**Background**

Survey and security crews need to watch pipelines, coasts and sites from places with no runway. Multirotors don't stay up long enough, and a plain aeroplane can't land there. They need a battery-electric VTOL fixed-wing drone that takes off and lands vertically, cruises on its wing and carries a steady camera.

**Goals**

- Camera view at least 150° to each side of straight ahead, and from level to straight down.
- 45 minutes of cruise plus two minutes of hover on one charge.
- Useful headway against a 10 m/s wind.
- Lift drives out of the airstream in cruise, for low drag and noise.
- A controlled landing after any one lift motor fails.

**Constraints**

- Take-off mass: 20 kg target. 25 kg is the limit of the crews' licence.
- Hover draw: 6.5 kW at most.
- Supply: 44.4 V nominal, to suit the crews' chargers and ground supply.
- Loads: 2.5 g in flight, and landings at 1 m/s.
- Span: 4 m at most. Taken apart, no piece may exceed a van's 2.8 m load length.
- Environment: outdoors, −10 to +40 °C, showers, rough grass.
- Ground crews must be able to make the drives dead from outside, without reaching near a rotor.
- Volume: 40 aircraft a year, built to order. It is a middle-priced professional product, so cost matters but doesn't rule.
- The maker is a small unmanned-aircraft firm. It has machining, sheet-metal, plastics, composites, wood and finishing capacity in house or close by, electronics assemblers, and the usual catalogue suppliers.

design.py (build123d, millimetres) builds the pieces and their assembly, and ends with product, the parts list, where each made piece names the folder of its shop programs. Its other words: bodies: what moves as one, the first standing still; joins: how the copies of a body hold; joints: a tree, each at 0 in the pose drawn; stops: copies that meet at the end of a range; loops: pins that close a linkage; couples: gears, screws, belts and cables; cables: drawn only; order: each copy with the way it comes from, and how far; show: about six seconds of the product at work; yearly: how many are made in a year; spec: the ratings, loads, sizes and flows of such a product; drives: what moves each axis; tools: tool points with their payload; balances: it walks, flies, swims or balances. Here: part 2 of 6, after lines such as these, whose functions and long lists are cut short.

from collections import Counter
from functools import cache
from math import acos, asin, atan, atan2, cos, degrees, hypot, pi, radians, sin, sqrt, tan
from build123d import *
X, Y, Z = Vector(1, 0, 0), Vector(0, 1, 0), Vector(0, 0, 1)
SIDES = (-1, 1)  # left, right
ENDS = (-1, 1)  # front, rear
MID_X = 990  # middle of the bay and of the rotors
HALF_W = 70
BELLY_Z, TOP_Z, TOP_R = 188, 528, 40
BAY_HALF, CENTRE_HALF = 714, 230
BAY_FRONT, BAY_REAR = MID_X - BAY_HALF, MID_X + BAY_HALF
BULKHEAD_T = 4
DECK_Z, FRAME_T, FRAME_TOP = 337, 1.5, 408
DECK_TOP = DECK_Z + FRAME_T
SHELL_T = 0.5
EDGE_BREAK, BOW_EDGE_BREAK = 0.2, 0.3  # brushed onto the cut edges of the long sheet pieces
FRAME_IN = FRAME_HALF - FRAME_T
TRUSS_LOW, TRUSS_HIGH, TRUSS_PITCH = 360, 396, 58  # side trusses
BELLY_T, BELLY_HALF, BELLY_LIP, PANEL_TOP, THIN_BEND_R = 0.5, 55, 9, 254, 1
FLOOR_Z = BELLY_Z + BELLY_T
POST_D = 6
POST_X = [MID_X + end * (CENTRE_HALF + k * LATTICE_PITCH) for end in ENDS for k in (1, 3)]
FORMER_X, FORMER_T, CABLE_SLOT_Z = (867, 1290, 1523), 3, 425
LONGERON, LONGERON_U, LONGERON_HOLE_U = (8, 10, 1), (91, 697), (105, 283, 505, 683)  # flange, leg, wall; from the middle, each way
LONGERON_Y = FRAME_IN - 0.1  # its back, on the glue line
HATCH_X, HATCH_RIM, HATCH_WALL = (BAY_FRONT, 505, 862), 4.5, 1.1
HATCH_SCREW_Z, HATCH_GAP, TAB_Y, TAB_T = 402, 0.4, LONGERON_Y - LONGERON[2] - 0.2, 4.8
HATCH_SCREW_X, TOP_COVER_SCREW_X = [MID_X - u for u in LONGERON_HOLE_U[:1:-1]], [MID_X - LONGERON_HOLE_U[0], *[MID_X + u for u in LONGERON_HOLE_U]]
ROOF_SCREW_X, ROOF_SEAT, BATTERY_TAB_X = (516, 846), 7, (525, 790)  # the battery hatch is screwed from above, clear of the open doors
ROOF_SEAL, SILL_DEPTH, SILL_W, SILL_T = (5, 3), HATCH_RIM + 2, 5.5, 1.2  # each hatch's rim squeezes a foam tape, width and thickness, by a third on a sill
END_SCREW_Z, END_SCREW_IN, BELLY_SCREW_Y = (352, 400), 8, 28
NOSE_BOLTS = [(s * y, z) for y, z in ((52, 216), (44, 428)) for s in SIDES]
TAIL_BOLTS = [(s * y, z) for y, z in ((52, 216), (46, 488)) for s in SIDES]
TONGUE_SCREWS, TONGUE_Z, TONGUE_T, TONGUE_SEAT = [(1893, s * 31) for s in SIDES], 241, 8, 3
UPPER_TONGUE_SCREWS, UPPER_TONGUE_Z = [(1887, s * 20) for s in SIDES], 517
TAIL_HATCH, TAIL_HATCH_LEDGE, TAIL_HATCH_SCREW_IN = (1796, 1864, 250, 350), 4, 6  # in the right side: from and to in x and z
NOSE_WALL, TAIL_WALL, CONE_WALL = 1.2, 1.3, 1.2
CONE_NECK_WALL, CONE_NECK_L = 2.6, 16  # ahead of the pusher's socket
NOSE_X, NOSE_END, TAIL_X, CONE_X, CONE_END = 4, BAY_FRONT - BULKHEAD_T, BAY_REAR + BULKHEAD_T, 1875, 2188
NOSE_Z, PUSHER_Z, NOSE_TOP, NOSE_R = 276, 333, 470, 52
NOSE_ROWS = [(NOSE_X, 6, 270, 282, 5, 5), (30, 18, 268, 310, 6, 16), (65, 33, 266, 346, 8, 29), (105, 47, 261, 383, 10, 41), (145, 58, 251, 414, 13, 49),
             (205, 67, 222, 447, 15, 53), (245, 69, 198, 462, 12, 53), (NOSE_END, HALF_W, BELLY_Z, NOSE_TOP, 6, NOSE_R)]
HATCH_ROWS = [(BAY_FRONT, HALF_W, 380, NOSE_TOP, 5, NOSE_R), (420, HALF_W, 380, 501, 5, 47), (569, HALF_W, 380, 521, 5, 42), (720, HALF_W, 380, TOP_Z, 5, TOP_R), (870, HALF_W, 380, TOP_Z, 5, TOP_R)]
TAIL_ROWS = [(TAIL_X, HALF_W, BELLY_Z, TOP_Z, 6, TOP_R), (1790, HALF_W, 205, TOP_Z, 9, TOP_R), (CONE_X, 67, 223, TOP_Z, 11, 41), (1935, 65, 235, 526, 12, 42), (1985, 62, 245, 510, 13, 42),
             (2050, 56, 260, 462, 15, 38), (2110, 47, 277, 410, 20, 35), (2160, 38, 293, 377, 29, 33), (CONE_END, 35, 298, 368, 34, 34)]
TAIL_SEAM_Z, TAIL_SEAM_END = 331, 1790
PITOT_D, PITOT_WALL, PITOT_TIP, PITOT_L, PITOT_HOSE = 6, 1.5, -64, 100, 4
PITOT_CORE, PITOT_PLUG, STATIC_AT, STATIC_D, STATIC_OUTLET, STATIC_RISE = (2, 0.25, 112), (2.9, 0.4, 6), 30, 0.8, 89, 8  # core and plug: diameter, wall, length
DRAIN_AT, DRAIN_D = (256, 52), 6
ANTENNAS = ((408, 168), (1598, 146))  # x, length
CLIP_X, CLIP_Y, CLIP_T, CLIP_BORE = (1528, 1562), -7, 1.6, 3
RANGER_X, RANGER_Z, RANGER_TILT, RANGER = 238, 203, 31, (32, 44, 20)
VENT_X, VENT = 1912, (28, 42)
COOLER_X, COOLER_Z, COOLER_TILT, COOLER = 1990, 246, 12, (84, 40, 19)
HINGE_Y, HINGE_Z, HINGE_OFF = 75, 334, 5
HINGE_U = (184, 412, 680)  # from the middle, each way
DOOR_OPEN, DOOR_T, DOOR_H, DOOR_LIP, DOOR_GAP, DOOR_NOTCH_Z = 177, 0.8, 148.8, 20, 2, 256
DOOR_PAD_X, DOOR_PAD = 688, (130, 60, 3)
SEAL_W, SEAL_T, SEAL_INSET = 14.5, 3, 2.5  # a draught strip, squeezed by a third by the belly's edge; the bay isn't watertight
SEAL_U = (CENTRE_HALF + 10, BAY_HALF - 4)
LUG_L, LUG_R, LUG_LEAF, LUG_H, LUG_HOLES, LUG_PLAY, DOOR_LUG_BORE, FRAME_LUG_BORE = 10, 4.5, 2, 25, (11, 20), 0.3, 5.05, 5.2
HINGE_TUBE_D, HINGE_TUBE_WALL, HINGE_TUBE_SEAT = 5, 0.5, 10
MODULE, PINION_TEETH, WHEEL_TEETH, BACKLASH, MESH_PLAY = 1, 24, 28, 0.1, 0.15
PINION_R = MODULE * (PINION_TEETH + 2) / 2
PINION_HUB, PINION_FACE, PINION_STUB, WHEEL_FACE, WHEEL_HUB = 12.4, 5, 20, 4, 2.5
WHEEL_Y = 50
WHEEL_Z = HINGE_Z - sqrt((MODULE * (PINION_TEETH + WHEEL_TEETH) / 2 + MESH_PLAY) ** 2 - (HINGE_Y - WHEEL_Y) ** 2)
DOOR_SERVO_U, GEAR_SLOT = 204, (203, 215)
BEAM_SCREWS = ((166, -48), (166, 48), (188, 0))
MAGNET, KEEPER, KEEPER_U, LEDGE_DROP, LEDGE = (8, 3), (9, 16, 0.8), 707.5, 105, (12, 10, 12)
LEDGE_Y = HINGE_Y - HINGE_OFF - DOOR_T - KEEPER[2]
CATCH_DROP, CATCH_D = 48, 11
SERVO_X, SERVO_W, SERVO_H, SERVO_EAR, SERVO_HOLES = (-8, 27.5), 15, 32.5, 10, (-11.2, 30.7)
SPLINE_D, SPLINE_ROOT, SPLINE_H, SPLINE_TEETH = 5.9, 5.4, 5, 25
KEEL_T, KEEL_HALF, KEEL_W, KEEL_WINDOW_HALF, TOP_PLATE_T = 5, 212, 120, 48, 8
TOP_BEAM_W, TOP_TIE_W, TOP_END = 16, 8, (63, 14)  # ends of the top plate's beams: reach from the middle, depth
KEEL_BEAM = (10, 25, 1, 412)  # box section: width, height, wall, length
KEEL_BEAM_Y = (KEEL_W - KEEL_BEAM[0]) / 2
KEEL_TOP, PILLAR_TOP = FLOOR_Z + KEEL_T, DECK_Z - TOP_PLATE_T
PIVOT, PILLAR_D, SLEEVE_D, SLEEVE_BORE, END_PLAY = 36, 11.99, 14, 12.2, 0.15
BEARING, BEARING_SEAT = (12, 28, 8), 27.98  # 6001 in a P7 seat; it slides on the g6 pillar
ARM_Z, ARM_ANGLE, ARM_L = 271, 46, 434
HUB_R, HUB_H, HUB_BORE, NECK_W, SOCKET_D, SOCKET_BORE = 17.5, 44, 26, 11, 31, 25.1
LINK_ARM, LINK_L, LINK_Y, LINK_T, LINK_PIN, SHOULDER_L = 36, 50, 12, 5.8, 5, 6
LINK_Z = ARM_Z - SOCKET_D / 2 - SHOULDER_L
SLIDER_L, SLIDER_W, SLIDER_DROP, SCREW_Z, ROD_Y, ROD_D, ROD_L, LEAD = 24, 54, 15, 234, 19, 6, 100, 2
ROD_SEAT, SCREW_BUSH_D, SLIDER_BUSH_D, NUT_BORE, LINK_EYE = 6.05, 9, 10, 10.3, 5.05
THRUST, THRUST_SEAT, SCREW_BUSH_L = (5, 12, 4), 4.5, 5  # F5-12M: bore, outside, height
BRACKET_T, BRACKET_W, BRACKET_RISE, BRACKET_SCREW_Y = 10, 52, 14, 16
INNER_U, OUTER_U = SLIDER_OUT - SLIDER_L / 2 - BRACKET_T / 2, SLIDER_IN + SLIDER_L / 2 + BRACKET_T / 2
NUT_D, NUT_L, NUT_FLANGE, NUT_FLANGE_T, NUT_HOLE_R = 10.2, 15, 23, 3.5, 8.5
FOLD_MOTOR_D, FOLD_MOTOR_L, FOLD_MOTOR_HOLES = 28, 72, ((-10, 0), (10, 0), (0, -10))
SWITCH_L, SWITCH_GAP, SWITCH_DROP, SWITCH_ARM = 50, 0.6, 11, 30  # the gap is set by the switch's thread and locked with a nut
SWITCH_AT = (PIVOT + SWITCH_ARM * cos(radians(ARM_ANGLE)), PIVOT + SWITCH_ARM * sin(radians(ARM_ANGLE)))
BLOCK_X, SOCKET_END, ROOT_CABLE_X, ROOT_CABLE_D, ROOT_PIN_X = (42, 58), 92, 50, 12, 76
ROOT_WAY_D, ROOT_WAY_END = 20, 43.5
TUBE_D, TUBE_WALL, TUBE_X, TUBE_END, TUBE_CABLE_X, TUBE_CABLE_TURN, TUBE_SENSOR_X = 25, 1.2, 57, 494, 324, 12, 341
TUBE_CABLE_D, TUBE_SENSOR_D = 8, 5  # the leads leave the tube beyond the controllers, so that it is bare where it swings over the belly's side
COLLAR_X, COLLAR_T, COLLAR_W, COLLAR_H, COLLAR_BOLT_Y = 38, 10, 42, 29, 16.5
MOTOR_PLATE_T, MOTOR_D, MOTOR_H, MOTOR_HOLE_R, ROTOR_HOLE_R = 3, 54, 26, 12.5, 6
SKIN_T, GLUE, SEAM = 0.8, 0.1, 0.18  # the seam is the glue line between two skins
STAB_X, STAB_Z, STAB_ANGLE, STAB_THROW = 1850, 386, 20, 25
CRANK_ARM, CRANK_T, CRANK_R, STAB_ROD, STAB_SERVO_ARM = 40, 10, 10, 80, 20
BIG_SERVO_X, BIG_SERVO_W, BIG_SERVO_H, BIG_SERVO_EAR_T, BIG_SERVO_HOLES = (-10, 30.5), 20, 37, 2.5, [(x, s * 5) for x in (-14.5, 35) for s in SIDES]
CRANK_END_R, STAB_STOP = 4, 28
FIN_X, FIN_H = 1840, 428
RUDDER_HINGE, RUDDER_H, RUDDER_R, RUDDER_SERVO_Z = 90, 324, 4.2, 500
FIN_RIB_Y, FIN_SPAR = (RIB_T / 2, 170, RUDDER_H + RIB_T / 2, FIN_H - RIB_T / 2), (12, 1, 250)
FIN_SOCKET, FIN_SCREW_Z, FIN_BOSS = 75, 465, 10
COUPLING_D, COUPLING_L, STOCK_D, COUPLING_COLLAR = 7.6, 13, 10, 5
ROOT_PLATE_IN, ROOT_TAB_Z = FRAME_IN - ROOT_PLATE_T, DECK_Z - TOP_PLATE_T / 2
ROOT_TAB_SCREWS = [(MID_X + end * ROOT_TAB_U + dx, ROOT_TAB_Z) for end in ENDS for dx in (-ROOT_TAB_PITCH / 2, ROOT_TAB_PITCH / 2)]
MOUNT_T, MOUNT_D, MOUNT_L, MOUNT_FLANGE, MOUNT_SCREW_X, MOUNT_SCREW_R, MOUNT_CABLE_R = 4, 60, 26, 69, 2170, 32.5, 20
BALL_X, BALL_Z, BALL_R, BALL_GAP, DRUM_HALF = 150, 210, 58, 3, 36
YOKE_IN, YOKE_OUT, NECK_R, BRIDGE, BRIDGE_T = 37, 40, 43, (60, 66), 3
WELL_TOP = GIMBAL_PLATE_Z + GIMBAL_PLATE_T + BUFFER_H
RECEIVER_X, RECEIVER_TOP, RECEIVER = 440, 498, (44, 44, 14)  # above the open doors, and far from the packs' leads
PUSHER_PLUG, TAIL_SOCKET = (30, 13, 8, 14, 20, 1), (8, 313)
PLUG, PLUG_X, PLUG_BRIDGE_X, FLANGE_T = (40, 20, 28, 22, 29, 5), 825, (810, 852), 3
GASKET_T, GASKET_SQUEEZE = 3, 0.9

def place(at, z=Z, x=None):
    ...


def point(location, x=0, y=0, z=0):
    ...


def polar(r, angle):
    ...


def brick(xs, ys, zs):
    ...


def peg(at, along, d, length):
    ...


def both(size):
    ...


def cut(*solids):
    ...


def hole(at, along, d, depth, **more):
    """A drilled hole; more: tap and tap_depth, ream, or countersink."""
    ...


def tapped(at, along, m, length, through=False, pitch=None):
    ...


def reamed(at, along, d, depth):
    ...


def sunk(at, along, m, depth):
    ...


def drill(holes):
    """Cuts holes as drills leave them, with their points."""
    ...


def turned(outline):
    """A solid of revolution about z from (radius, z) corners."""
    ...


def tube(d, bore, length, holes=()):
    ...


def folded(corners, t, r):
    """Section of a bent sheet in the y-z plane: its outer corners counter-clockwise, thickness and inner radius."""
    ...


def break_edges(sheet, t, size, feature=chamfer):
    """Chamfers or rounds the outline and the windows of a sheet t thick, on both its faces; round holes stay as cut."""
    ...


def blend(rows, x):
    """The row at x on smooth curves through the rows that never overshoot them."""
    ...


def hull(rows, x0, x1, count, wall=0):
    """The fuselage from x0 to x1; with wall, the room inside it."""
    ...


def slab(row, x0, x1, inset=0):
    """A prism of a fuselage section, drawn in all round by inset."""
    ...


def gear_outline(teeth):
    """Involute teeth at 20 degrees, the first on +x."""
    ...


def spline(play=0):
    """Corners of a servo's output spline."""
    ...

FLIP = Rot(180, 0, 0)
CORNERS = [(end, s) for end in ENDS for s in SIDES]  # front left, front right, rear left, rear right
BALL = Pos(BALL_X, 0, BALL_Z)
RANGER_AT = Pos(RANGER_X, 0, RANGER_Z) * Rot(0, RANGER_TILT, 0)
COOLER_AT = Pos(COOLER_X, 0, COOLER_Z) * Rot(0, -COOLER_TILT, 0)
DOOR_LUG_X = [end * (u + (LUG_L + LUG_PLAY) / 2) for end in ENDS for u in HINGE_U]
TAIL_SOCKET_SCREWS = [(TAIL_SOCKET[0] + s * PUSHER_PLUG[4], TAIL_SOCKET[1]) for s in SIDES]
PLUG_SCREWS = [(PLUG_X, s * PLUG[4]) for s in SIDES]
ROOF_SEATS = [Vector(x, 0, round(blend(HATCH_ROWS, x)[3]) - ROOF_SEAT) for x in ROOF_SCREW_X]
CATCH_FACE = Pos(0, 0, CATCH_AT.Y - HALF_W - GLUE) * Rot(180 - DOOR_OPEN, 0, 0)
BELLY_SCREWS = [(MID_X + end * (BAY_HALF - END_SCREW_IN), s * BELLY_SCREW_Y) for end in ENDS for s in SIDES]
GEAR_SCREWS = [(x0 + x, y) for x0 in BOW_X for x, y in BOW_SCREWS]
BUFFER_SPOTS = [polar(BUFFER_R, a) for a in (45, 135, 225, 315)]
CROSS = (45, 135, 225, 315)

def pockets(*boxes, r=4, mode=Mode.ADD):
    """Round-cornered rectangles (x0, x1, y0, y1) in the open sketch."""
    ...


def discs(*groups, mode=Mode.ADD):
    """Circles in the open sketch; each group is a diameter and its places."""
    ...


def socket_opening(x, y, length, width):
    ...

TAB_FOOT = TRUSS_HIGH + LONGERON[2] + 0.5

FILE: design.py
def hatch(x0, x1, xs, bosses):
    """Lid over the upper deck, with bosses under its roof; its tabs reach inside the longerons."""
    tabs = [brick((x - 8, x + 8), (s * (TAB_Y - TAB_T), s * TAB_Y), (TAB_FOOT, FRAME_TOP + 1)) for x in xs for s in SIDES]
    roots = [brick((x - 8, x + 8), (s * (TAB_Y - TAB_T), s * (HALF_W - 0.5)), (FRAME_TOP, FRAME_TOP + 6)) for x in xs for s in SIDES]
    with BuildPart() as lid:
        add(hull(HATCH_ROWS, x0 + HATCH_GAP, x1 - HATCH_GAP, 5))
        cut(hull(HATCH_ROWS, x0 + 3, x1 - 3, 5, HATCH_WALL).cut(*bosses))
        cut(hull(HATCH_ROWS, x0 - 1, x1 + 1, 5, HATCH_RIM).cut(*bosses))
        cut(brick((x0 - 5, x1 + 5), both(200), (300, FRAME_TOP)))
        add(roots + tabs)
    return lid.part


def roof_arch(x0, x1, outer, inner):
    """An arch above the frame, between two depths under the skin."""
    rows = [(*row[:4], 2 * SILL_DEPTH, row[5]) for row in HATCH_ROWS]
    return hull(rows, x0, x1, 2, outer).cut(hull(rows, x0 - 1, x1 + 1, 2, inner), brick((x0 - 5, x1 + 5), both(200), (300, FRAME_TOP + 1)))


def sill(x0, x1):
    return roof_arch(x0, x1, SILL_DEPTH, SILL_DEPTH + SILL_T)


def make_roof_seal(joint, side):
    """Under the rim of the hatch that lies behind a joint, side 1, or ahead of it. What runs into the joint runs down the sill to the sides."""
    width, t = ROOF_SEAL
    return roof_arch(*sorted(joint + side * (HATCH_GAP + u) for u in (0, width)), SILL_DEPTH - t, SILL_DEPTH - GLUE / 2)


def make_cover_sill():
    """Bonded in the top cover's front end; it reaches under the battery hatch."""
    edge, glue_line = HATCH_X[-1] + HATCH_GAP, SHELL_T + GLUE
    with BuildPart() as part:
        add(roof_arch(edge, FORMER_X[0] - FORMER_T / 2 - 2 * GLUE, glue_line, glue_line + SILL_T))
        add(roof_arch(edge, edge + SILL_T, glue_line + SILL_T / 2, SILL_DEPTH + SILL_T / 2))
        add(sill(HATCH_X[-1] - SILL_W, edge + SILL_T))
    return part.part


def make_avionics_hatch():
    """The satellite receiver is bonded to a ring under its roof; a sill and a ledge take the battery hatch's front rim and screw."""
    seat, end = ROOF_SEATS[0], HATCH_X[1] - HATCH_GAP
    ring = Pos(RECEIVER_X, 0, RECEIVER_TOP + GLUE) * tube(32, 26, 20)
    with BuildPart() as lid:
        add(hatch(*HATCH_X[:2], HATCH_SCREW_X, [ring, brick((end - 10, end + 3), both(12), (seat.Z - 6, TOP_Z))]))
        add([roof_arch(end - 2, end, HATCH_RIM - 1, SILL_DEPTH + SILL_T / 2), sill(end - 2.5, HATCH_X[1] + SILL_W)])
        add([brick((end - 10, seat.X + 5), both(12), (seat.Z - 6, seat.Z - 1.5)), peg(seat, -Z, 9, 5)])
        cut(peg(seat, -Z, 4, 7), *[peg((x, s * FRAME_IN, HATCH_SCREW_Z), -s * Y, 4, 7) for x in HATCH_SCREW_X for s in SIDES])
    return lid.part


def make_battery_hatch():
    """The arming plug stands through its roof, where a land squeezes the plug's gasket."""
    length, width = (size + 2 * PLUG[5] for size in PLUG[:2])
    land = brick((PLUG_X - width / 2, PLUG_X + width / 2), both(length), (ROOF_SEATS[1].Z + FLANGE_T + GASKET_T - GASKET_SQUEEZE, TOP_Z))
    with BuildPart() as lid:
        add(hatch(*HATCH_X[1:], BATTERY_TAB_X, [land, *[peg(seat, Z, 10, 12) for seat in ROOF_SEATS]]))
        cut(*[peg(seat + Z * rise, Z, d, 12) for seat in ROOF_SEATS for d, rise in ((3.4, -1), (7, ROOF_SEAT - 1))])
        with BuildSketch(Plane.XY.offset(TOP_Z - 5)):
            pockets(socket_opening(PLUG_X, 0, PLUG[1] + 1.6, PLUG[0] + 1.6), r=3)
        extrude(amount=10, mode=Mode.SUBTRACT)
    return lid.part


def make_plug_gasket():
    """Lies on the arming plug's flange and hugs its body."""
    length, width = PLUG[:2]
    with BuildPart() as gasket:
        with BuildSketch():
            RectangleRounded(length + 2 * PLUG[5], width + 2 * PLUG[5], 3)
            RectangleRounded(length, width, 2, mode=Mode.SUBTRACT)
        extrude(amount=GASKET_T)
    return gasket.part


def make_plug_bridge():
    """Arch on the longerons behind the packs: it carries the arming plug and takes the battery hatch's rear screw."""
    (x0, x1), seat, side = PLUG_BRIDGE_X, ROOF_SEATS[1], HALF_W - LONGERON_Y + LONGERON[2] + GLUE
    arch = lambda a, b, inset, top: slab(HATCH_ROWS[-1], a, b, inset).cut(brick((x0 - 9, x1 + 9), both(200), (top, 600)))
    foot = TRUSS_HIGH + LONGERON[2] + GLUE
    with BuildPart() as bridge:
        add(arch(x0, x1, side + 1.5, seat.Z))
        cut(arch(x0 + 1.5, x1 - 1.5, side + 2.7, seat.Z - 2.5), arch(x0 - 1, x1 + 1, side + 6.5, seat.Z - 13), brick((x0 - 1, x1 + 1), both(200), (300, foot)))
        add([brick((x0, x1), (s * (HALF_W - side - 2.7), s * (HALF_W - side)), (foot, TRUSS_HIGH + LONGERON[1])) for s in SIDES])
        add([peg((x, y, seat.Z), -Z, 8, 8) for x, y in (*PLUG_SCREWS, (seat.X, 0))])
        with BuildSketch(Plane.XY.offset(seat.Z)):
            pockets(socket_opening(PLUG_X, 0, PLUG[1], PLUG[0]), r=1)
            discs((2.4, PLUG_SCREWS), (4, [(seat.X, 0)]))
        extrude(amount=-9, mode=Mode.SUBTRACT)
    return bridge.part


def make_belly(edge_break=EDGE_BREAK):
    """Floor of the bay: narrow between the door lips, with raised sides in the middle."""
    def channel(half, top, u0, u1):
        extrude(Pos(MID_X + min(u0, u1), 0, 0) * folded([(-half, top), (-half, BELLY_Z), (half, BELLY_Z), (half, top)], BELLY_T, THIN_BEND_R), abs(u1 - u0), dir=X)
    with BuildPart() as belly:
        add(brick((BAY_FRONT, BAY_REAR), both(2 * BELLY_HALF - 6), (BELLY_Z, FLOOR_Z)))
        channel(HALF_W, PANEL_TOP, -CENTRE_HALF, CENTRE_HALF)
        for end in ENDS:
            channel(BELLY_HALF, BELLY_Z + BELLY_LIP, end * (CENTRE_HALF + 8), end * (BAY_HALF - 3))
        with BuildSketch(Plane.XY.offset(BELLY_Z - 1)):
            discs((3.4, [(x, 0) for x in (*POST_X, *CLIP_X)] + BELLY_SCREWS), (4.6, GEAR_SCREWS), (6.6, [(x, 0) for x, _ in ANTENNAS]))  # SMA bulkhead
        extrude(amount=3, mode=Mode.SUBTRACT)
        break_edges(belly, BELLY_T, edge_break)
    return belly.part


POST_HOLES = [tapped((0, 0, 0), Z, 3, 9), tapped((0, 0, DECK_Z - FLOOR_Z), -Z, 3, 9)]


def make_belly_post():
    return tube(POST_D, 0, DECK_Z - FLOOR_Z, POST_HOLES)


def bulkhead(row, end, bolts, upper_windows, lower_window_top, rib_top=None):
    """End wall of the bay; its face on the bay is x = 0. Blocks take the screws of frame and belly; ribs carry the upper bolts' pull down to them; the doors shut on its ledges."""
    inward = lambda a, b: (-end * a, -end * b)
    ledge_z = HINGE_Z - LEDGE_DROP
    with BuildPart() as wall:
        add(slab(row, *sorted((0, end * BULKHEAD_T))))
        add([brick(inward(0, 2 * END_SCREW_IN), (s * (FRAME_IN - 9), s * FRAME_IN), (END_SCREW_Z[0] - 7, FRAME_TOP - 1)) for s in SIDES])
        add(brick(inward(0, 14), both(2 * BELLY_SCREW_Y + 14), (FLOOR_Z, FLOOR_Z + 10)))
        cut(brick(inward(0, 14), both(2 * BELLY_SCREW_Y - 12), (FLOOR_Z + 2, FLOOR_Z + 10)))
        add([brick(inward(0, 8), (s * 36, s * 39), (FLOOR_Z + 9, DECK_Z - 1)) for s in SIDES])
        if rib_top:
            add([brick(inward(0, 2 * END_SCREW_IN), (s * (FRAME_IN - 9), s * (FRAME_IN - 5)), (FRAME_TOP - 2, rib_top)) for s in SIDES])
        with BuildSketch(Plane.YZ):
            pockets(*upper_windows, (-30, 30, 215, lower_window_top), *[(s * 42, s * 60, 236, 325) for s in SIDES], r=8)
            discs((4.8, bolts))
        extrude(amount=BULKHEAD_T, both=True, mode=Mode.SUBTRACT)
        add([brick(inward(0, LEDGE[0]), (s * (LEDGE_Y - LEDGE[1]), s * LEDGE_Y), (ledge_z - LEDGE[2] / 2, ledge_z + LEDGE[2] / 2)) for s in SIDES])
        cut(*[peg((-end * END_SCREW_IN, s * FRAME_IN, z), -s * Y, 2.4, 10) for s in SIDES for z in END_SCREW_Z],
            *[peg((-end * END_SCREW_IN, s * BELLY_SCREW_Y, FLOOR_Z), Z, 2.4, 11) for s in SIDES],
            *[peg((-end * (BAY_HALF - KEEPER_U), s * LEDGE_Y, ledge_z), -s * Y, MAGNET[0] + 2 * GLUE, MAGNET[1] + GLUE) for s in SIDES])
    return wall.part


def make_nose_bulkhead():
    """Its sill lies under the avionics hatch's front rim."""
    with BuildPart() as wall:
        add(bulkhead(NOSE_ROWS[-1], -1, NOSE_BOLTS, [(-52, 52, 345, 416), (-28, 28, 424, 452)], 325))
        add(Pos(-BAY_FRONT, 0, 0) * sill(BAY_FRONT - 1, BAY_FRONT + SILL_W))
    return wall.part


def make_tail_bulkhead():
    """The pusher's supply and CAN are plugged through it; its lip lies under the top cover's end."""
    with BuildPart() as wall:
        add(bulkhead(TAIL_ROWS[0], 1, TAIL_BOLTS, [(-54, 54, 345, 478), (-35, 35, 486, 515)], TAIL_SOCKET[1] - 13, TAIL_BOLTS[-1][1] + 4))
        add([peg((0, y, z), X, 7, 8) for y, z in TAIL_SOCKET_SCREWS])
        add(Pos(-BAY_REAR, 0, 0) * roof_arch(BAY_REAR - SILL_W, BAY_REAR + 1, SHELL_T + 2 * GLUE, SHELL_T + 2 * GLUE + SILL_T))
        with BuildSketch(Plane.YZ):
            pockets(socket_opening(*TAIL_SOCKET, *PUSHER_PLUG[:2]), r=1)
            discs((2.4, TAIL_SOCKET_SCREWS))
        extrude(amount=9, mode=Mode.SUBTRACT)
    return wall.part


def make_former():
    """Holds the frame square and the top cover in shape; the cables to the tail lie in its slot."""
    with BuildPart() as former:
        with BuildSketch(Plane.YZ) as outline:
            side, top = HALF_W - SHELL_T - GLUE, TOP_Z - SHELL_T - GLUE
            right = [(FRAME_IN - 3, DECK_TOP), (FRAME_IN - GLUE, DECK_TOP + 3), (FRAME_IN - GLUE, FRAME_TOP + 1), (side, FRAME_TOP + 1), (side, top)]
            Polygon(*right, *[(-y, z) for y, z in right[::-1]], align=None)
            fillet(outline.vertices().group_by(Axis.Y)[-1], TOP_R - SHELL_T - GLUE)
            pockets((-56, 56, DECK_TOP + 9, top - 11), r=26, mode=Mode.SUBTRACT)
            pockets((-60, 60, CABLE_SLOT_Z - 11, CABLE_SLOT_Z + 11), r=1)
            pockets((-38, 38, CABLE_SLOT_Z - 5, CABLE_SLOT_Z + 5), mode=Mode.SUBTRACT)
            flange, leg, wall = LONGERON
            pockets(*[(s * (LONGERON_Y - w - GLUE), s * HALF_W, TRUSS_HIGH - GLUE, TRUSS_HIGH + h + GLUE) for s in SIDES for w, h in ((flange + 0.5, wall), (wall, leg + 0.5))], r=0.3, mode=Mode.SUBTRACT)
        extrude(amount=FORMER_T / 2, both=True)
    return former.part


def make_nose():
    """Nose with the camera's well, the rangefinder's well, a drain, and the pitot's socket with a duct to the static hose."""
    ball = BALL_R + BALL_GAP
    well = lambda wall: [BALL * Solid.make_sphere(ball + wall).rotate(Axis.Z, 180), peg((BALL_X, 0, BALL_Z), Z, 2 * (NECK_R + BALL_GAP + wall), WELL_TOP - BALL_Z + 2 * wall)]
    pocket = lambda wall: RANGER_AT * brick(both(RANGER[0] + 0.4 + 2 * wall), both(RANGER[1] + 0.4 + 2 * wall), (-12, RANGER[2] + wall))
    flange = brick((NOSE_END - 3, NOSE_END + 5), both(200), (150, 500)).cut(slab(NOSE_ROWS[-1], NOSE_END - 9, NOSE_END + 9, 11))
    room = hull(NOSE_ROWS, NOSE_X, NOSE_END, 11, NOSE_WALL)
    tip = brick((0, 34), both(200), (150, 500))
    ears = [brick((NOSE_END - 10, NOSE_END + 6), (y - 6 * y / abs(y), 2 * y), (z - 6, z + 6)) for y, z in NOSE_BOLTS]
    seats = [peg((BALL_X + x, y, WELL_TOP + 1), Z, 11, 10) for x, y in BUFFER_SPOTS]
    for solid in (tip, flange, *ears, *well(NOSE_WALL), *seats, pocket(NOSE_WALL)):
        room = room.cut(solid)
    with BuildPart() as nose:
        add(hull(NOSE_ROWS, NOSE_X, NOSE_END, 11))
        cut(room)
        for solid in (*well(0), pocket(0)):
            cut(solid)
        cut(peg((0, 0, NOSE_Z), X, PITOT_D + 0.2, 45), peg((BALL_X, 0, WELL_TOP - 1), Z, 16, 6), RANGER_AT * peg((0, 0, RANGER[2] - 1), Z, 9, 4),
            *[peg((NOSE_END + 1, y, z), -X, 5, 12) for y, z in NOSE_BOLTS], *[peg((BALL_X + x, y, WELL_TOP - 1), Z, 5, 13) for x, y in BUFFER_SPOTS])
        duct = Vector(PITOT_TIP + STATIC_OUTLET, 0, NOSE_Z)
        cut(peg(duct, Z, 2.5, STATIC_RISE), peg(duct + Z * STATIC_RISE - X * 2, X, PITOT_HOSE + 2 * GLUE, 15), peg((*DRAIN_AT, BELLY_Z), Z, DRAIN_D, 14))
    return nose.part


PITOT_DRILLING = [*[hole((*polar(PITOT_D / 2, a), STATIC_AT), (*polar(-1, a), 0), STATIC_D, 2.5) for a in CROSS], hole((PITOT_D / 2, 0, STATIC_OUTLET), -X, 1.5, 2.8)]


def make_pitot_tube():
    """Static pressure enters by four holes and runs round the core to the nose's duct."""
    return tube(PITOT_D, PITOT_D - 2 * PITOT_WALL, PITOT_L, PITOT_DRILLING)


def make_pitot_core():
    """Leads the total pressure to its hose."""
    d, wall, length = PITOT_CORE
    return tube(d, d - 2 * wall, length)


def make_pitot_plug():
    """Shuts the ring between tube and core at each end."""
    d, wall, length = PITOT_PLUG
    return tube(d, d - 2 * wall, length)


STAB_SERVO = place((STAB_X - CRANK_ARM + STAB_SERVO_ARM, CRANK_T / 2 - 6, STAB_Z - STAB_ROD), Y, -Z)
STAB_SERVO_SEATS = [STAB_SERVO * Pos(x, y, -SERVO_EAR) for x, y in BIG_SERVO_HOLES]
CRANK_PIN = polar(CRANK_ARM, 180 + STAB_ANGLE)
CRANK = place((STAB_X, 0, STAB_Z), Y, X)
TAIL_HATCH_SEATS = [place((x, round(blend(TAIL_ROWS, x)[1] + 0.3, 1), z), Y) for x in (TAIL_HATCH[0] + TAIL_HATCH_SCREW_IN, TAIL_HATCH[1] - TAIL_HATCH_SCREW_IN)
                    for z in (TAIL_HATCH[2] + TAIL_HATCH_SCREW_IN, TAIL_HATCH[3] - TAIL_HATCH_SCREW_IN)]
TONGUE_SEATS = [Pos(x, y, TONGUE_Z) * FLIP for x, y in TONGUE_SCREWS] + [Pos(x, y, UPPER_TONGUE_Z) for x, y in UPPER_TONGUE_SCREWS]  # z points out of the tail


def tail_room(wall):
    return hull(TAIL_ROWS, TAIL_X - 1, CONE_X + 1, 5, wall)


def through_tail_side(grow):
    """The tail hatch's outline, grown all round and drawn out through the right side."""
    x0, x1, z0, z1 = TAIL_HATCH
    with BuildSketch(Plane.XZ.offset(-HALF_W + 20)) as outline:
        pockets((x0 - grow, x1 + grow, z0 - grow, z1 + grow), r=TAIL_HATCH_SCREW_IN + grow)
    return Solid.extrude(outline.sketch.face(), Y * 30)


def make_tail_body():
    """Front of the tail: carries the tailplane's bushes, its crank's stops, the fin's socket and four tongues for the cone.

    The tailplane's servo sits in a closed box on the left side and the rear wall. Its screws, its rod's and the fin's are driven from the right, through the hatch and two holes.
    """
    room = tail_room(TAIL_WALL)
    flange = brick((TAIL_X - 5, TAIL_X + 3), both(200), (150, 560)).cut(slab(TAIL_ROWS[0], TAIL_X - 9, TAIL_X + 9, 11))
    ears = [brick((TAIL_X - 6, TAIL_X + 10), (y - 6 * y / abs(y), 2 * y), (z - 6, z + 6)) for y, z in TAIL_BOLTS]
    with BuildSketch(Plane.YZ.offset(CONE_X - 3)) as lightening:
        pockets(*[(s * 14, s * 58, *zs) for s in SIDES for zs in ((256, 360), (368, 460))], (-22, 22, 232, 248), (-46, 46, 470, 502), r=7)
    wall = brick((CONE_X - 3, CONE_X + 6), both(200), (150, 560)).cut(*[Solid.extrude(face.translate(-X), X * 12) for face in lightening.sketch.faces()])
    socket_z = TOP_Z - FIN_SOCKET
    spine = [wall, brick((FIN_X, CONE_X - 1), both(2.5), (socket_z - 3, 560)), peg((FIN_X, 0, socket_z - 4), Z, 17, 120),
             brick((FIN_X - 7, FIN_X + 7), both(200), (socket_z - 3, socket_z - 1)), peg((FIN_X, -FIN_BOSS - 1, FIN_SCREW_Z), Y, 10, 100)]
    bosses = [peg((STAB_X, s * (HALF_W - 10), STAB_Z), s * Y, 24, 20) for s in SIDES]
    servo, seat_y = STAB_SERVO.position, STAB_SERVO_SEATS[0].position.Y
    box = lambda inset, lid: brick((servo.X - 15 + inset, CONE_X - 2 - inset), (-100, seat_y - lid), (servo.Z - 42 + inset, servo.Z + 22 - inset))
    pedestal = box(0, 0).cut(box(NOSE_WALL, 2).cut(*[seat * peg((0, 0, 0), -Z, 8, 6) for seat in STAB_SERVO_SEATS]))
    ledge = through_tail_side(2).cut(tail_room(2 * TAIL_WALL + 0.2))
    corners = [seat * peg((0, 0, 1), -Z, 2 * TAIL_HATCH_SCREW_IN - 2, 8) for seat in TAIL_HATCH_SEATS]
    for solid in (flange, *ears, *spine, *bosses, pedestal, ledge, *corners):
        room = room.cut(solid)
    with BuildPart() as tail:
        add(hull(TAIL_ROWS, TAIL_X, CONE_X, 5))
        cut(room)
        cut(through_tail_side(HATCH_GAP).cut(tail_room(TAIL_WALL)))
        cut(through_tail_side(-TAIL_HATCH_LEDGE).cut(*[seat * peg((0, 0, 20), -Z, 2 * TAIL_HATCH_SCREW_IN - 1, 50) for seat in TAIL_HATCH_SEATS]))
        add([peg((STAB_X, s * (HALF_W - 5), STAB_Z), s * Y, 21, 5) for s in SIDES])
        stop, cheek = round(CRANK_ARM * sin(radians(STAB_STOP)) + CRANK_END_R, 1), -CRANK_T / 2 - 1.5
        add(brick((STAB_X - CRANK_ARM - 1, CONE_X - 2), (cheek - 2.5, cheek), (STAB_Z - stop - 5, STAB_Z + stop + 5)))
        add([brick((STAB_X - CRANK_ARM - 1, STAB_X - CRANK_ARM + 9), (cheek - 1, 3), (STAB_Z + s * stop, STAB_Z + s * (stop + 5))) for s in SIDES])
        add([seat * brick((CONE_X - 2 - seat.position.X, 5), both(9), (-TONGUE_T, 0)) for seat in TONGUE_SEATS])
        cut(peg((STAB_X, 0, STAB_Z), -Y, 16, 12), peg((STAB_X - 24, 0, STAB_Z), -Y, 24, 12), *[seat * peg((0, 0, 0), -Z, 4, TONGUE_T) for seat in (*TONGUE_SEATS, *STAB_SERVO_SEATS, *TAIL_HATCH_SEATS)])
        cut(STAB_SERVO * brick((BIG_SERVO_X[0] - 0.3, BIG_SERVO_X[1] + 0.3), both(BIG_SERVO_W + 0.6), (-BIG_SERVO_H, 0)), peg(point(STAB_SERVO, 12, 0, -BIG_SERVO_H - 14), -X, 14, 20))
        cut(peg(point(CRANK, *CRANK_PIN, 20), Y, 8, HALF_W), peg((FIN_X, -FIN_BOSS - 2, FIN_SCREW_Z), Y, 3.3, 3 * FIN_BOSS), peg((FIN_X, FIN_BOSS, FIN_SCREW_Z), Y, 7, HALF_W))
        cut(peg((STAB_X, -80, STAB_Z), Y, 14 + 2 * GLUE, 160), peg((FIN_X, 0, socket_z), Z, FIN_SPAR[0] + 0.3, 100), peg((CONE_X - 4, 0, STAB_Z), X, 12, 5), *[peg((TAIL_X - 1, y, z), X, 5, 12) for y, z in TAIL_BOLTS])
        cut(*[brick((TAIL_X - 1, TAIL_SEAM_END), (s * (HALF_W - 0.4), s * 80), (TAIL_SEAM_Z - 0.6, TAIL_SEAM_Z + 0.6)) for s in SIDES])
    return tail.part


def make_tail_hatch():
    """Flush in the tail's right side, over the tailplane's servo and linkage."""
    with BuildPart() as lid:
        add(through_tail_side(0).cut(tail_room(TAIL_WALL)))
        add(hull(TAIL_ROWS, TAIL_X, CONE_X, 5), mode=Mode.INTERSECT)
        add([seat * peg((0, 0, 0), -Z, 7, 1) for seat in TAIL_HATCH_SEATS])
        cut(*[seat * peg((0, 0, 0), -Z, 3.4, 3) for seat in TAIL_HATCH_SEATS])
    return lid.part


COOLER_SCREWS = [(e * (COOLER[0] / 2 - 4.5), 0) for e in ENDS]

def make_tail_cone():
    """Rear of the tail: shelf for the rudder servo, well for the pusher's controller, socket for its mount. Four screws hold it from outside."""
    rudder_x, shelf_z = FIN_X + RUDDER_HINGE, RUDDER_SERVO_Z - SERVO_EAR
    socket_x = CONE_END - MOUNT_L - 0.5
    room = hull(TAIL_ROWS, CONE_X - 1, socket_x, 11, CONE_WALL)
    neck = brick((socket_x - CONE_NECK_L, CONE_END), both(200), (150, 560)).cut(hull(TAIL_ROWS, socket_x - CONE_NECK_L - 1, socket_x + 1, 3, CONE_NECK_WALL))
    flange = brick((CONE_X - 5, CONE_X + 3), both(200), (150, 560)).cut(slab(TAIL_ROWS[2], CONE_X - 9, CONE_X + 9, 10))
    shelf = brick((rudder_x - 7, rudder_x + 14), both(200), (shelf_z - 6, shelf_z)).cut(brick((rudder_x - 9, rudder_x + SERVO_W / 2 + 0.4), (SERVO_X[0] - 0.4, SERVO_X[1] + 0.4), (400, 520)))
    well = lambda wall: COOLER_AT * brick(both(COOLER[0] + 0.6 + 2 * wall), both(COOLER[1] + 0.6 + 2 * wall), (-12, COOLER[2] + wall))
    seats = [COOLER_AT * peg((x, y, COOLER[2] + 0.5), Z, 8, 8) for x, y in COOLER_SCREWS]
    vent_top = blend(TAIL_ROWS, VENT_X)[2] + 9
    rim = [brick((VENT_X - VENT[0] / 2 - 2, VENT_X + VENT[0] / 2 + 2), both(VENT[1] + 5), (150, vent_top)), *[brick((VENT_X + e * 13, VENT_X + e * 16.5), both(200), (150, vent_top + 1)) for e in ENDS]]
    wells = [seat * peg((0, 0, 0), Z, 10, 50) for seat in TONGUE_SEATS]
    for solid in (flange, neck, *rim, *wells, shelf, well(CONE_WALL), *seats, peg((rudder_x, 0, TOP_Z - 8), Z, 16, 20)):
        room = room.cut(solid)
    with BuildPart() as cone:
        add(hull(TAIL_ROWS, CONE_X, CONE_END, 12))
        cut(room)
        cut(well(0))
        cut(peg((CONE_END - MOUNT_L - 6, 0, PUSHER_Z), X, MOUNT_D + 0.3, 40))
        with BuildSketch(Plane.XY.offset(BELLY_Z)):
            pockets((VENT_X - VENT[0] / 2, VENT_X + VENT[0] / 2, *both(VENT[1])), r=2)
        extrude(amount=55, mode=Mode.SUBTRACT)
        cut(*[seat * peg((0, 0, rise), Z, d, 30) for seat in TONGUE_SEATS for d, rise in ((3.3, -1), (6.6, TONGUE_SEAT))])
        radial = [Vector(0, *polar(1, a)) for a in (0, 90, 180, 270)]
        cut(*[peg(Vector(MOUNT_SCREW_X, 0, PUSHER_Z) + v * MOUNT_SCREW_R, v, 12, 15) for v in radial])
        cut(*[peg(Vector(MOUNT_SCREW_X, 0, PUSHER_Z) + v * 20, v, 3.4, 15) for v in radial], peg((rudder_x, 0, TOP_Z - 10), Z, STOCK_D + 0.6, 15),
            *[peg((rudder_x, y, shelf_z - 7), Z, 1.8, 8) for y in SERVO_HOLES],
            *[peg((rudder_x, y, shelf_z + 3), Z, 6, 45) for y in SERVO_HOLES], *[COOLER_AT * peg((x, y, COOLER[2] - 1), Z, 2.4, 11) for x, y in COOLER_SCREWS],
            COOLER_AT * brick(both(40), both(22), (COOLER[2] - 1, COOLER[2] + 3)))
    return cone.part


# ---- Doors

def make_door(edge_break=EDGE_BREAK):
    """About its hinge line, hanging shut, outside toward +y. The lip closes under the belly."""
    half = BAY_HALF - DOOR_GAP
    with BuildPart() as door:
        extrude(Pos(-half, 0, 0) * folded([(-HINGE_OFF - DOOR_LIP, -DOOR_H), (-HINGE_OFF, -DOOR_H), (-HINGE_OFF, -0.5)], DOOR_T, THIN_BEND_R), 2 * half, dir=X)
        with BuildSketch(Plane.XZ):
            pockets((*both(2 * (CENTRE_HALF + DOOR_GAP)), DOOR_NOTCH_Z - HINGE_Z, -200), *[(end * GEAR_SLOT[0], end * GEAR_SLOT[1], -PINION_R - 0.5, 10) for end in ENDS], r=1.5)
            discs((3.1, [(x, -h) for x in DOOR_LUG_X for h in LUG_HOLES]))
        extrude(amount=50, mode=Mode.SUBTRACT)
        break_edges(door, DOOR_T, edge_break)
    return door.part


def make_door_pad():
    with BuildPart() as pad:
        with BuildSketch():
            RectangleRounded(*DOOR_PAD[:2], 10)
        extrude(amount=DOOR_PAD[2])
    return pad.part


def make_door_seal():
    with BuildPart() as seal:
        with BuildSketch():
            RectangleRounded(SEAL_U[1] - SEAL_U[0], SEAL_W, 2)
        extrude(amount=SEAL_T)
    return seal.part


def make_door_keeper():
    """Magnetic stainless plate, bonded to the door."""
    with BuildPart() as keeper:
        with BuildSketch():
            RectangleRounded(*KEEPER[:2], 2)
        extrude(amount=KEEPER[2])
    return keeper.part


def make_door_catch():
    """Stands on the side panel, y up; its face leans as the open door does."""
    with BuildPart() as catch:
        add(peg((0, 0, 0), Z, CATCH_D, 20))
        cut(CATCH_FACE * brick(both(20), both(20), (0, 20)), CATCH_FACE * peg((0, 0, 0), -Z, MAGNET[0] + 2 * GLUE, MAGNET[1] + GLUE))
    return catch.part


DOOR_LUG_DRILLING, FRAME_LUG_DRILLING = ([hole((0, LUG_LEAF - HINGE_OFF, -h), -Y, d, 4) for h in LUG_HOLES] for d in (3.1, 3.4))  # rivets; screws, with room to set the mesh


def lug(bore, holes):
    blend_r = 2.5
    centre = Vector(LUG_LEAF - HINGE_OFF + blend_r, -sqrt((LUG_R + blend_r) ** 2 - (LUG_LEAF - HINGE_OFF + blend_r) ** 2))
    with BuildPart() as part:
        with BuildSketch(Plane.YZ):
            with BuildLine():
                leaf = Polyline(polar(LUG_R, 160), (-HINGE_OFF, -0.5), (-HINGE_OFF, -LUG_H), (LUG_LEAF - HINGE_OFF, -LUG_H), (LUG_LEAF - HINGE_OFF, centre.Y))
                neck = RadiusArc(leaf @ 1, centre.normalized() * LUG_R, blend_r)
                ThreePointArc(neck @ 1, (LUG_R, 0), leaf @ 0)
            make_face()
            Circle(bore / 2, mode=Mode.SUBTRACT)
        extrude(amount=LUG_L / 2, both=True)
        drill(holes)
    return part.part


def make_door_lug():
    return lug(DOOR_LUG_BORE, DOOR_LUG_DRILLING)


def make_frame_lug():
    return lug(FRAME_LUG_BORE, FRAME_LUG_DRILLING)


PINION_L, PINION_SEAT = PINION_HUB + PINION_FACE, DOOR_LUG_BORE + 0.02  # the seat is knurled, and pressed into the door's lug
PINION_OUTLINE = [(0, -PINION_STUB), (2.2, -PINION_STUB), (HINGE_TUBE_D / 2, -PINION_STUB + 0.6), (HINGE_TUBE_D / 2, -LUG_L), (PINION_SEAT / 2, 0.5 - LUG_L), (PINION_SEAT / 2, 0), (LUG_R, 0), (LUG_R, PINION_HUB)]
PINION_BORE = hole((0, 0, PINION_L), -Z, HINGE_TUBE_D + GLUE, HINGE_TUBE_SEAT + 2)
HINGE_TUBE_L = HINGE_U[-1] - HINGE_U[0] - PINION_L + HINGE_TUBE_SEAT
WHEEL_HUB_D, WHEEL_SCREW_D, WHEEL_SEAT = 12, 3.2, SPLINE_H - 0.5
WHEEL_BORE, WHEEL_SPLINE = SPLINE_ROOT, spline(0.02)  # a push fit
WHEEL_HOLES = [hole((*polar(8.7, a), WHEEL_FACE), -Z, 4.5, WHEEL_FACE + 2) for a in range(0, 360, 45)]


def make_door_pinion():
    with BuildPart() as pinion:
        add(turned([*PINION_OUTLINE, (0, PINION_HUB)]))
        extrude(Pos(0, 0, PINION_HUB) * gear_outline(PINION_TEETH), PINION_FACE, dir=Z)
        drill([PINION_BORE])
    return pinion.part


def make_hinge_tube():
    """Pin of the two outer hinges; it carries the pinion's torque along the door, which would twist without it."""
    return tube(HINGE_TUBE_D, HINGE_TUBE_D - 2 * HINGE_TUBE_WALL, HINGE_TUBE_L)


def make_door_wheel():
    with BuildPart() as wheel:
        extrude(gear_outline(WHEEL_TEETH), WHEEL_FACE, dir=Z)
        add(peg((0, 0, 0), -Z, WHEEL_HUB_D, WHEEL_HUB))
        with BuildSketch(Plane.XY.offset(-WHEEL_HUB)):
            Polygon(*WHEEL_SPLINE, align=None)
        extrude(amount=WHEEL_SEAT, mode=Mode.SUBTRACT)
        cut(peg((0, 0, 0), Z, WHEEL_SCREW_D, WHEEL_FACE))
        drill(WHEEL_HOLES)
    return wheel.part


def make_door_servo_beam():
    """Hangs under the deck and holds the left and right door servo of one end."""
    face, low = DOOR_SERVO_U - SERVO_EAR, WHEEL_Z - SERVO_W / 2 - 4
    with BuildPart() as beam:
        add(brick((BEAM_SCREWS[0][0] - 5, face), both(2 * 66), (low, DECK_Z)))
        cut(*[brick((DOOR_SERVO_U - SERVO_H - 0.5, face + 1), (s * (WHEEL_Y - SERVO_X[1] - 0.3), s * (WHEEL_Y - SERVO_X[0] + 0.3)), (WHEEL_Z - SERVO_W / 2 - 0.3, DECK_Z + 1)) for s in SIDES])
        cut(brick((150, face - 12), both(38), (low - 1, DECK_Z - 3)), brick((150, face - 8), both(140), (low - 1, WHEEL_Z - 2)))
        cut(*[brick((BEAM_SCREWS[0][0] + 5, face - 8), (s * (WHEEL_Y - SERVO_X[0] + 2), s * 70), (low - 1, DECK_Z - 3)) for s in SIDES],
            *[brick((150, BEAM_SCREWS[0][0] + 3), (s * a, s * b), (low - 1, DECK_Z - 3)) for s in SIDES for a, b in ((0, BEAM_SCREWS[1][1] - 5), (BEAM_SCREWS[1][1] + 5, 70))])
        cut(*[peg((face, s * (WHEEL_Y - x), WHEEL_Z), -X, 1.8, 7) for s in SIDES for x in SERVO_HOLES], *[peg((u, y, DECK_Z), -Z, 2.4, 10) for u, y in BEAM_SCREWS])
    return beam.part


# ---- Centre box and fold drives

KEEL_HOLES = ([sunk((end * PIVOT, s * y, 0), Z, m, KEEL_T) for end, s in CORNERS for y, m in ((PIVOT, 5), (KEEL_BEAM_Y, 3))]
              + [sunk((end * u, s * BRACKET_SCREW_Y, 0), Z, 4, KEEL_T) for end, s in CORNERS for u in (INNER_U, OUTER_U)]
              + [tapped((x - MID_X, y, 0), Z, 4, KEEL_T, True) for x, y in GEAR_SCREWS])
TOP_PLATE_HOLES = ([tapped((end * SWITCH_AT[0], s * SWITCH_AT[1], 0), Z, 5, TOP_PLATE_T, True, 0.5) for end, s in CORNERS] + [hole((end * PIVOT, s * PIVOT, 0), Z, 5.3, TOP_PLATE_T + 3) for end, s in CORNERS]
                   + [tapped((x - MID_X, s * ROOT_PLATE_IN, TOP_PLATE_T / 2), -s * Y, 3, 10) for x, _ in ROOT_TAB_SCREWS for s in SIDES])


def make_keel_plate():
    with BuildPart() as keel:
        with BuildSketch():
            RectangleRounded(2 * KEEL_HALF, KEEL_W, 6)
            pockets(*[(a, b, *both(2 * KEEL_WINDOW_HALF)) for a, b in (both(50), *[(end * a, end * b) for end in ENDS for a, b in ((52, 124), (151, 190))])], r=8, mode=Mode.SUBTRACT)
        extrude(amount=KEEL_T)
        drill(KEEL_HOLES)
    return keel.part


KEEL_BEAM_DRILLING = [hole((0, KEEL_BEAM[1] / 2, end * PIVOT), -Y, 3.3, KEEL_BEAM[1] + 2) for end in ENDS]


def make_keel_beam():
    """Bonded along each edge of the keel and bolted beside the pillars: it carries the landing loads past the fold drives."""
    width, height, wall, length = KEEL_BEAM
    with BuildPart() as beam:
        with BuildSketch():
            Rectangle(width, height)
            Rectangle(width - 2 * wall, height - 2 * wall, mode=Mode.SUBTRACT)
        extrude(amount=length / 2, both=True)
        drill(KEEL_BEAM_DRILLING)
    return beam.part


def make_top_plate():
    """Two beams across the pillars, screwed to the wing's root plates, so that the deck carries neither lift nor landing: 220 MPa in a landing on one side."""
    (reach, depth), near, far = TOP_END, PIVOT - TOP_BEAM_W / 2, PIVOT + TOP_BEAM_W / 2
    with BuildPart() as plate:
        with BuildSketch():
            RectangleRounded(2 * reach, 2 * ROOT_PLATE_IN, 4)
            pockets((-near, near, *both(2 * PIVOT - TOP_TIE_W)), *[(-near, near, s * (PIVOT + TOP_TIE_W / 2), s * 80) for s in SIDES],
                    *[(end * far, end * 80, *both(2 * (ROOT_PLATE_IN - depth))) for end in ENDS], r=8, mode=Mode.SUBTRACT)
        extrude(amount=TOP_PLATE_T)
        drill(TOP_PLATE_HOLES)
    return plate.part


PILLAR_L = PILLAR_TOP - KEEL_TOP
PILLAR_HOLES = [tapped((0, 0, 0), Z, 5, 13), tapped((0, 0, PILLAR_L), -Z, 5, 13)]
PILLAR_OUTLINE = [(PILLAR_D / 2 - 0.5, 0), (PILLAR_D / 2, 0.5), (PILLAR_D / 2, PILLAR_L - 0.5), (PILLAR_D / 2 - 0.5, PILLAR_L)]
LOWER_SLEEVE_L, MIDDLE_SLEEVE_L, UPPER_SLEEVE_L = ARM_Z - HUB_H / 2 - KEEL_TOP, HUB_H - 2 * BEARING[2], PILLAR_TOP - ARM_Z - HUB_H / 2 - END_PLAY


def make_pivot_pillar():
    with BuildPart() as pillar:
        add(turned([(0, 0), *PILLAR_OUTLINE, (0, PILLAR_L)]))
        drill(PILLAR_HOLES)
    return pillar.part


def make_lower_sleeve():
    return tube(SLEEVE_D, SLEEVE_BORE, LOWER_SLEEVE_L)


def make_middle_sleeve():
    return tube(SLEEVE_D, SLEEVE_BORE, MIDDLE_SLEEVE_L)


def make_upper_sleeve():
    return tube(SLEEVE_D, SLEEVE_BORE, UPPER_SLEEVE_L)


BRACKET_FOOT = KEEL_TOP - SCREW_Z
BRACKET_DRILLING = [tapped((s * BRACKET_SCREW_Y, BRACKET_FOOT, 0), Y, 4, 8) for s in SIDES]
ROD_SPOTS, SWITCH_SPOT = [(s * ROD_Y, 0) for s in SIDES], (ROD_Y, -SWITCH_DROP)
SWITCH_HOLE = tapped((*SWITCH_SPOT, BRACKET_T / 2), -Z, 5, BRACKET_T, True, 0.5)


def bracket(features):
    """End wall of a fold drive about the screw's axis, z toward the motor."""
    with BuildPart() as wall:
        with BuildSketch() as outline:
            with Locations((0, (BRACKET_FOOT + BRACKET_RISE) / 2)):
                Rectangle(BRACKET_W, BRACKET_RISE - BRACKET_FOOT)
            fillet(outline.vertices().group_by(Axis.Y)[-1], 8)
            pockets((-11, 11, BRACKET_FOOT + 5, -17), (-ROD_Y, ROD_Y, BRACKET_FOOT + 14, -17), r=4, mode=Mode.SUBTRACT)
            discs((ROD_SEAT, ROD_SPOTS), mode=Mode.SUBTRACT)
            features()
        extrude(amount=BRACKET_T / 2, both=True)
        drill([*BRACKET_DRILLING, SWITCH_HOLE])
    return wall.part


THRUST_BORE = THRUST[1] + 0.4
MOTOR_BRACKET_HOLES = [sunk((x, y, -BRACKET_T / 2), Z, 3, BRACKET_T) for x, y in FOLD_MOTOR_HOLES]


def make_stop_bracket():
    """Takes the screw's thrust both ways, on a ball thrust bearing at each face."""
    with BuildPart() as wall:
        add(bracket(lambda: discs((SCREW_BUSH_D, [(0, 0)]), mode=Mode.SUBTRACT)))
        cut(peg((0, 0, BRACKET_T / 2), -Z, THRUST_BORE, THRUST_SEAT))
    return wall.part


def make_motor_bracket():
    wall = bracket(lambda: pockets((-4.5, 4.5, -4.5, 30), r=4.4, mode=Mode.SUBTRACT))
    with BuildPart() as drilled:
        add(wall)
        drill(MOTOR_BRACKET_HOLES)
    return drilled.part


SLIDER_DRILLING = [tapped((s * LINK_Y, LINK_Z - SCREW_Z, 0), -Y, 4, 9.5) for s in SIDES]
NUT_SPOTS = [(0, s * NUT_HOLE_R) for s in SIDES]
NUT_SEAT, NUT_SCREW_SEAT = NUT_FLANGE_T + 0.3, 3.7


def make_fold_slider():
    """About the screw's axis, z toward the motor."""
    top = LINK_Z - SCREW_Z
    with BuildPart() as slider:
        with BuildSketch():
            right = [(SLIDER_W / 2, -SLIDER_DROP), (SLIDER_W / 2, 6), (LINK_Y + 6, top)]
            Polygon(*right, *[(-x, y) for x, y in right[::-1]], align=None)
            discs((SLIDER_BUSH_D, ROD_SPOTS), (NUT_BORE, [(0, 0)]), (3.3, NUT_SPOTS), mode=Mode.SUBTRACT)
        extrude(amount=SLIDER_L / 2, both=True)
        cut(peg((0, 0, SLIDER_L / 2), -Z, NUT_FLANGE + 0.6, NUT_SEAT))
        with BuildSketch(Plane.XY.offset(-SLIDER_L / 2)):
            SlotOverall(2 * NUT_HOLE_R + NUT_D - 1, NUT_D + 2, rotation=90)
        extrude(amount=NUT_SCREW_SEAT, mode=Mode.SUBTRACT)
        drill(SLIDER_DRILLING)
    return slider.part


def link(length, width, eye, t):
    with BuildPart() as part:
        with BuildSketch():
            with Locations((length / 2, 0)):
                SlotCenterToCenter(length, width)
            discs((eye, [(0, 0), (length, 0)]), mode=Mode.SUBTRACT)
        extrude(amount=t)
    return part.part


def make_fold_link():
    return link(LINK_L, 10, LINK_EYE, LINK_T)


# ---- Lift arms

ROOT_DRILLING = [reamed((ROOT_PIN_X, SOCKET_D / 2, 0), -Y, 3.98, SOCKET_D)]
ROOT_LINK_HOLE = tapped((LINK_ARM, 0, -SOCKET_D / 2), Z, 4, 9.5)
TUBE_HOLES = [hole((0, TUBE_D / 2, ROOT_PIN_X - TUBE_X), -Y, 4.2, TUBE_D + 2), hole((TUBE_D / 2, 0, TUBE_SENSOR_X - TUBE_X), -X, TUBE_SENSOR_D, TUBE_D + 4),
              hole((*polar(TUBE_D / 2, -TUBE_CABLE_TURN), TUBE_CABLE_X - TUBE_X), (*polar(-1, -TUBE_CABLE_TURN), 0), TUBE_CABLE_D, TUBE_D + 4)]


def make_arm_root():
    """Hub for two 6001 bearings, and socket for the tube along x."""
    with BuildPart() as root:
        with BuildSketch() as plan:
            Circle(HUB_R)
            pockets((0, BLOCK_X[0] + 5, *both(NECK_W)), r=1)
            with Locations((sum(BLOCK_X) / 2, 0)):
                Rectangle(BLOCK_X[1] - BLOCK_X[0], SOCKET_D)
            fillet([v for v in plan.vertices() if abs(abs(v.Y) - NECK_W / 2) < 0.01], 6.5)
        extrude(amount=SOCKET_D / 2, both=True)
        Cylinder(HUB_R, HUB_H)
        add(peg((BLOCK_X[1], 0, 0), X, SOCKET_D - 1, SOCKET_END - BLOCK_X[1]))
        cut(peg((0, 0, -HUB_H / 2), Z, HUB_BORE, HUB_H), *[peg((0, 0, s * HUB_H / 2), -s * Z, BEARING_SEAT, BEARING[2]) for s in SIDES])
        cut(peg((SOCKET_END, 0, 0), -X, SOCKET_BORE, SOCKET_END - TUBE_X), peg((SOCKET_END, 0, 0), -X, ROOT_WAY_D, SOCKET_END - ROOT_WAY_END))
        cut(peg((ROOT_CABLE_X, 0, 0), Z, ROOT_CABLE_D, SOCKET_D))
        drill([*ROOT_DRILLING, ROOT_LINK_HOLE])
    return root.part


def make_arm_tube():
    return tube(TUBE_D, TUBE_D - 2 * TUBE_WALL, TUBE_END - TUBE_X, TUBE_HOLES)


COLLAR_DRILLING = [hole((s * COLLAR_BOLT_Y, COLLAR_H / 2, 0), -Y, 3.3, COLLAR_H + 2) for s in SIDES]
COLLAR_SLIT = 1.5


def make_motor_collar():
    """Slit collar about the tube on z; the plate bolts draw it shut."""
    with BuildPart() as collar:
        with BuildSketch():
            RectangleRounded(COLLAR_W, COLLAR_H, 1.5)
            Circle(TUBE_D / 2, mode=Mode.SUBTRACT)
            with Locations((COLLAR_W / 2, 0)):
                Rectangle(COLLAR_W, COLLAR_SLIT, mode=Mode.SUBTRACT)
        extrude(amount=COLLAR_T / 2, both=True)
        drill(COLLAR_DRILLING)
    return collar.part


def make_motor_plate():
    with BuildPart() as plate:
        with BuildSketch() as outline:
            edge = [(-COLLAR_X - 30, 7), (-COLLAR_X - 3, COLLAR_W / 2 + 1), (0, MOTOR_D / 2 + 0.3), (COLLAR_X + 5.5, COLLAR_W / 2 + 1)]
            Polygon(*[(x, -y) for x, y in edge], *edge[::-1], align=None)
            fillet(outline.vertices(), 4)
            discs((3.3, [(e * COLLAR_X, s * COLLAR_BOLT_Y) for e, s in CORNERS] + [polar(MOTOR_HOLE_R, a) for a in CROSS]), (12, [(0, 0)]), mode=Mode.SUBTRACT)
            pockets(*[(e * 19, e * 32, -13, 13) for e in ENDS], (-COLLAR_X - 19, -COLLAR_X - 7, -7, 7), r=4, mode=Mode.SUBTRACT)
        extrude(amount=MOTOR_PLATE_T)
    return plate.part
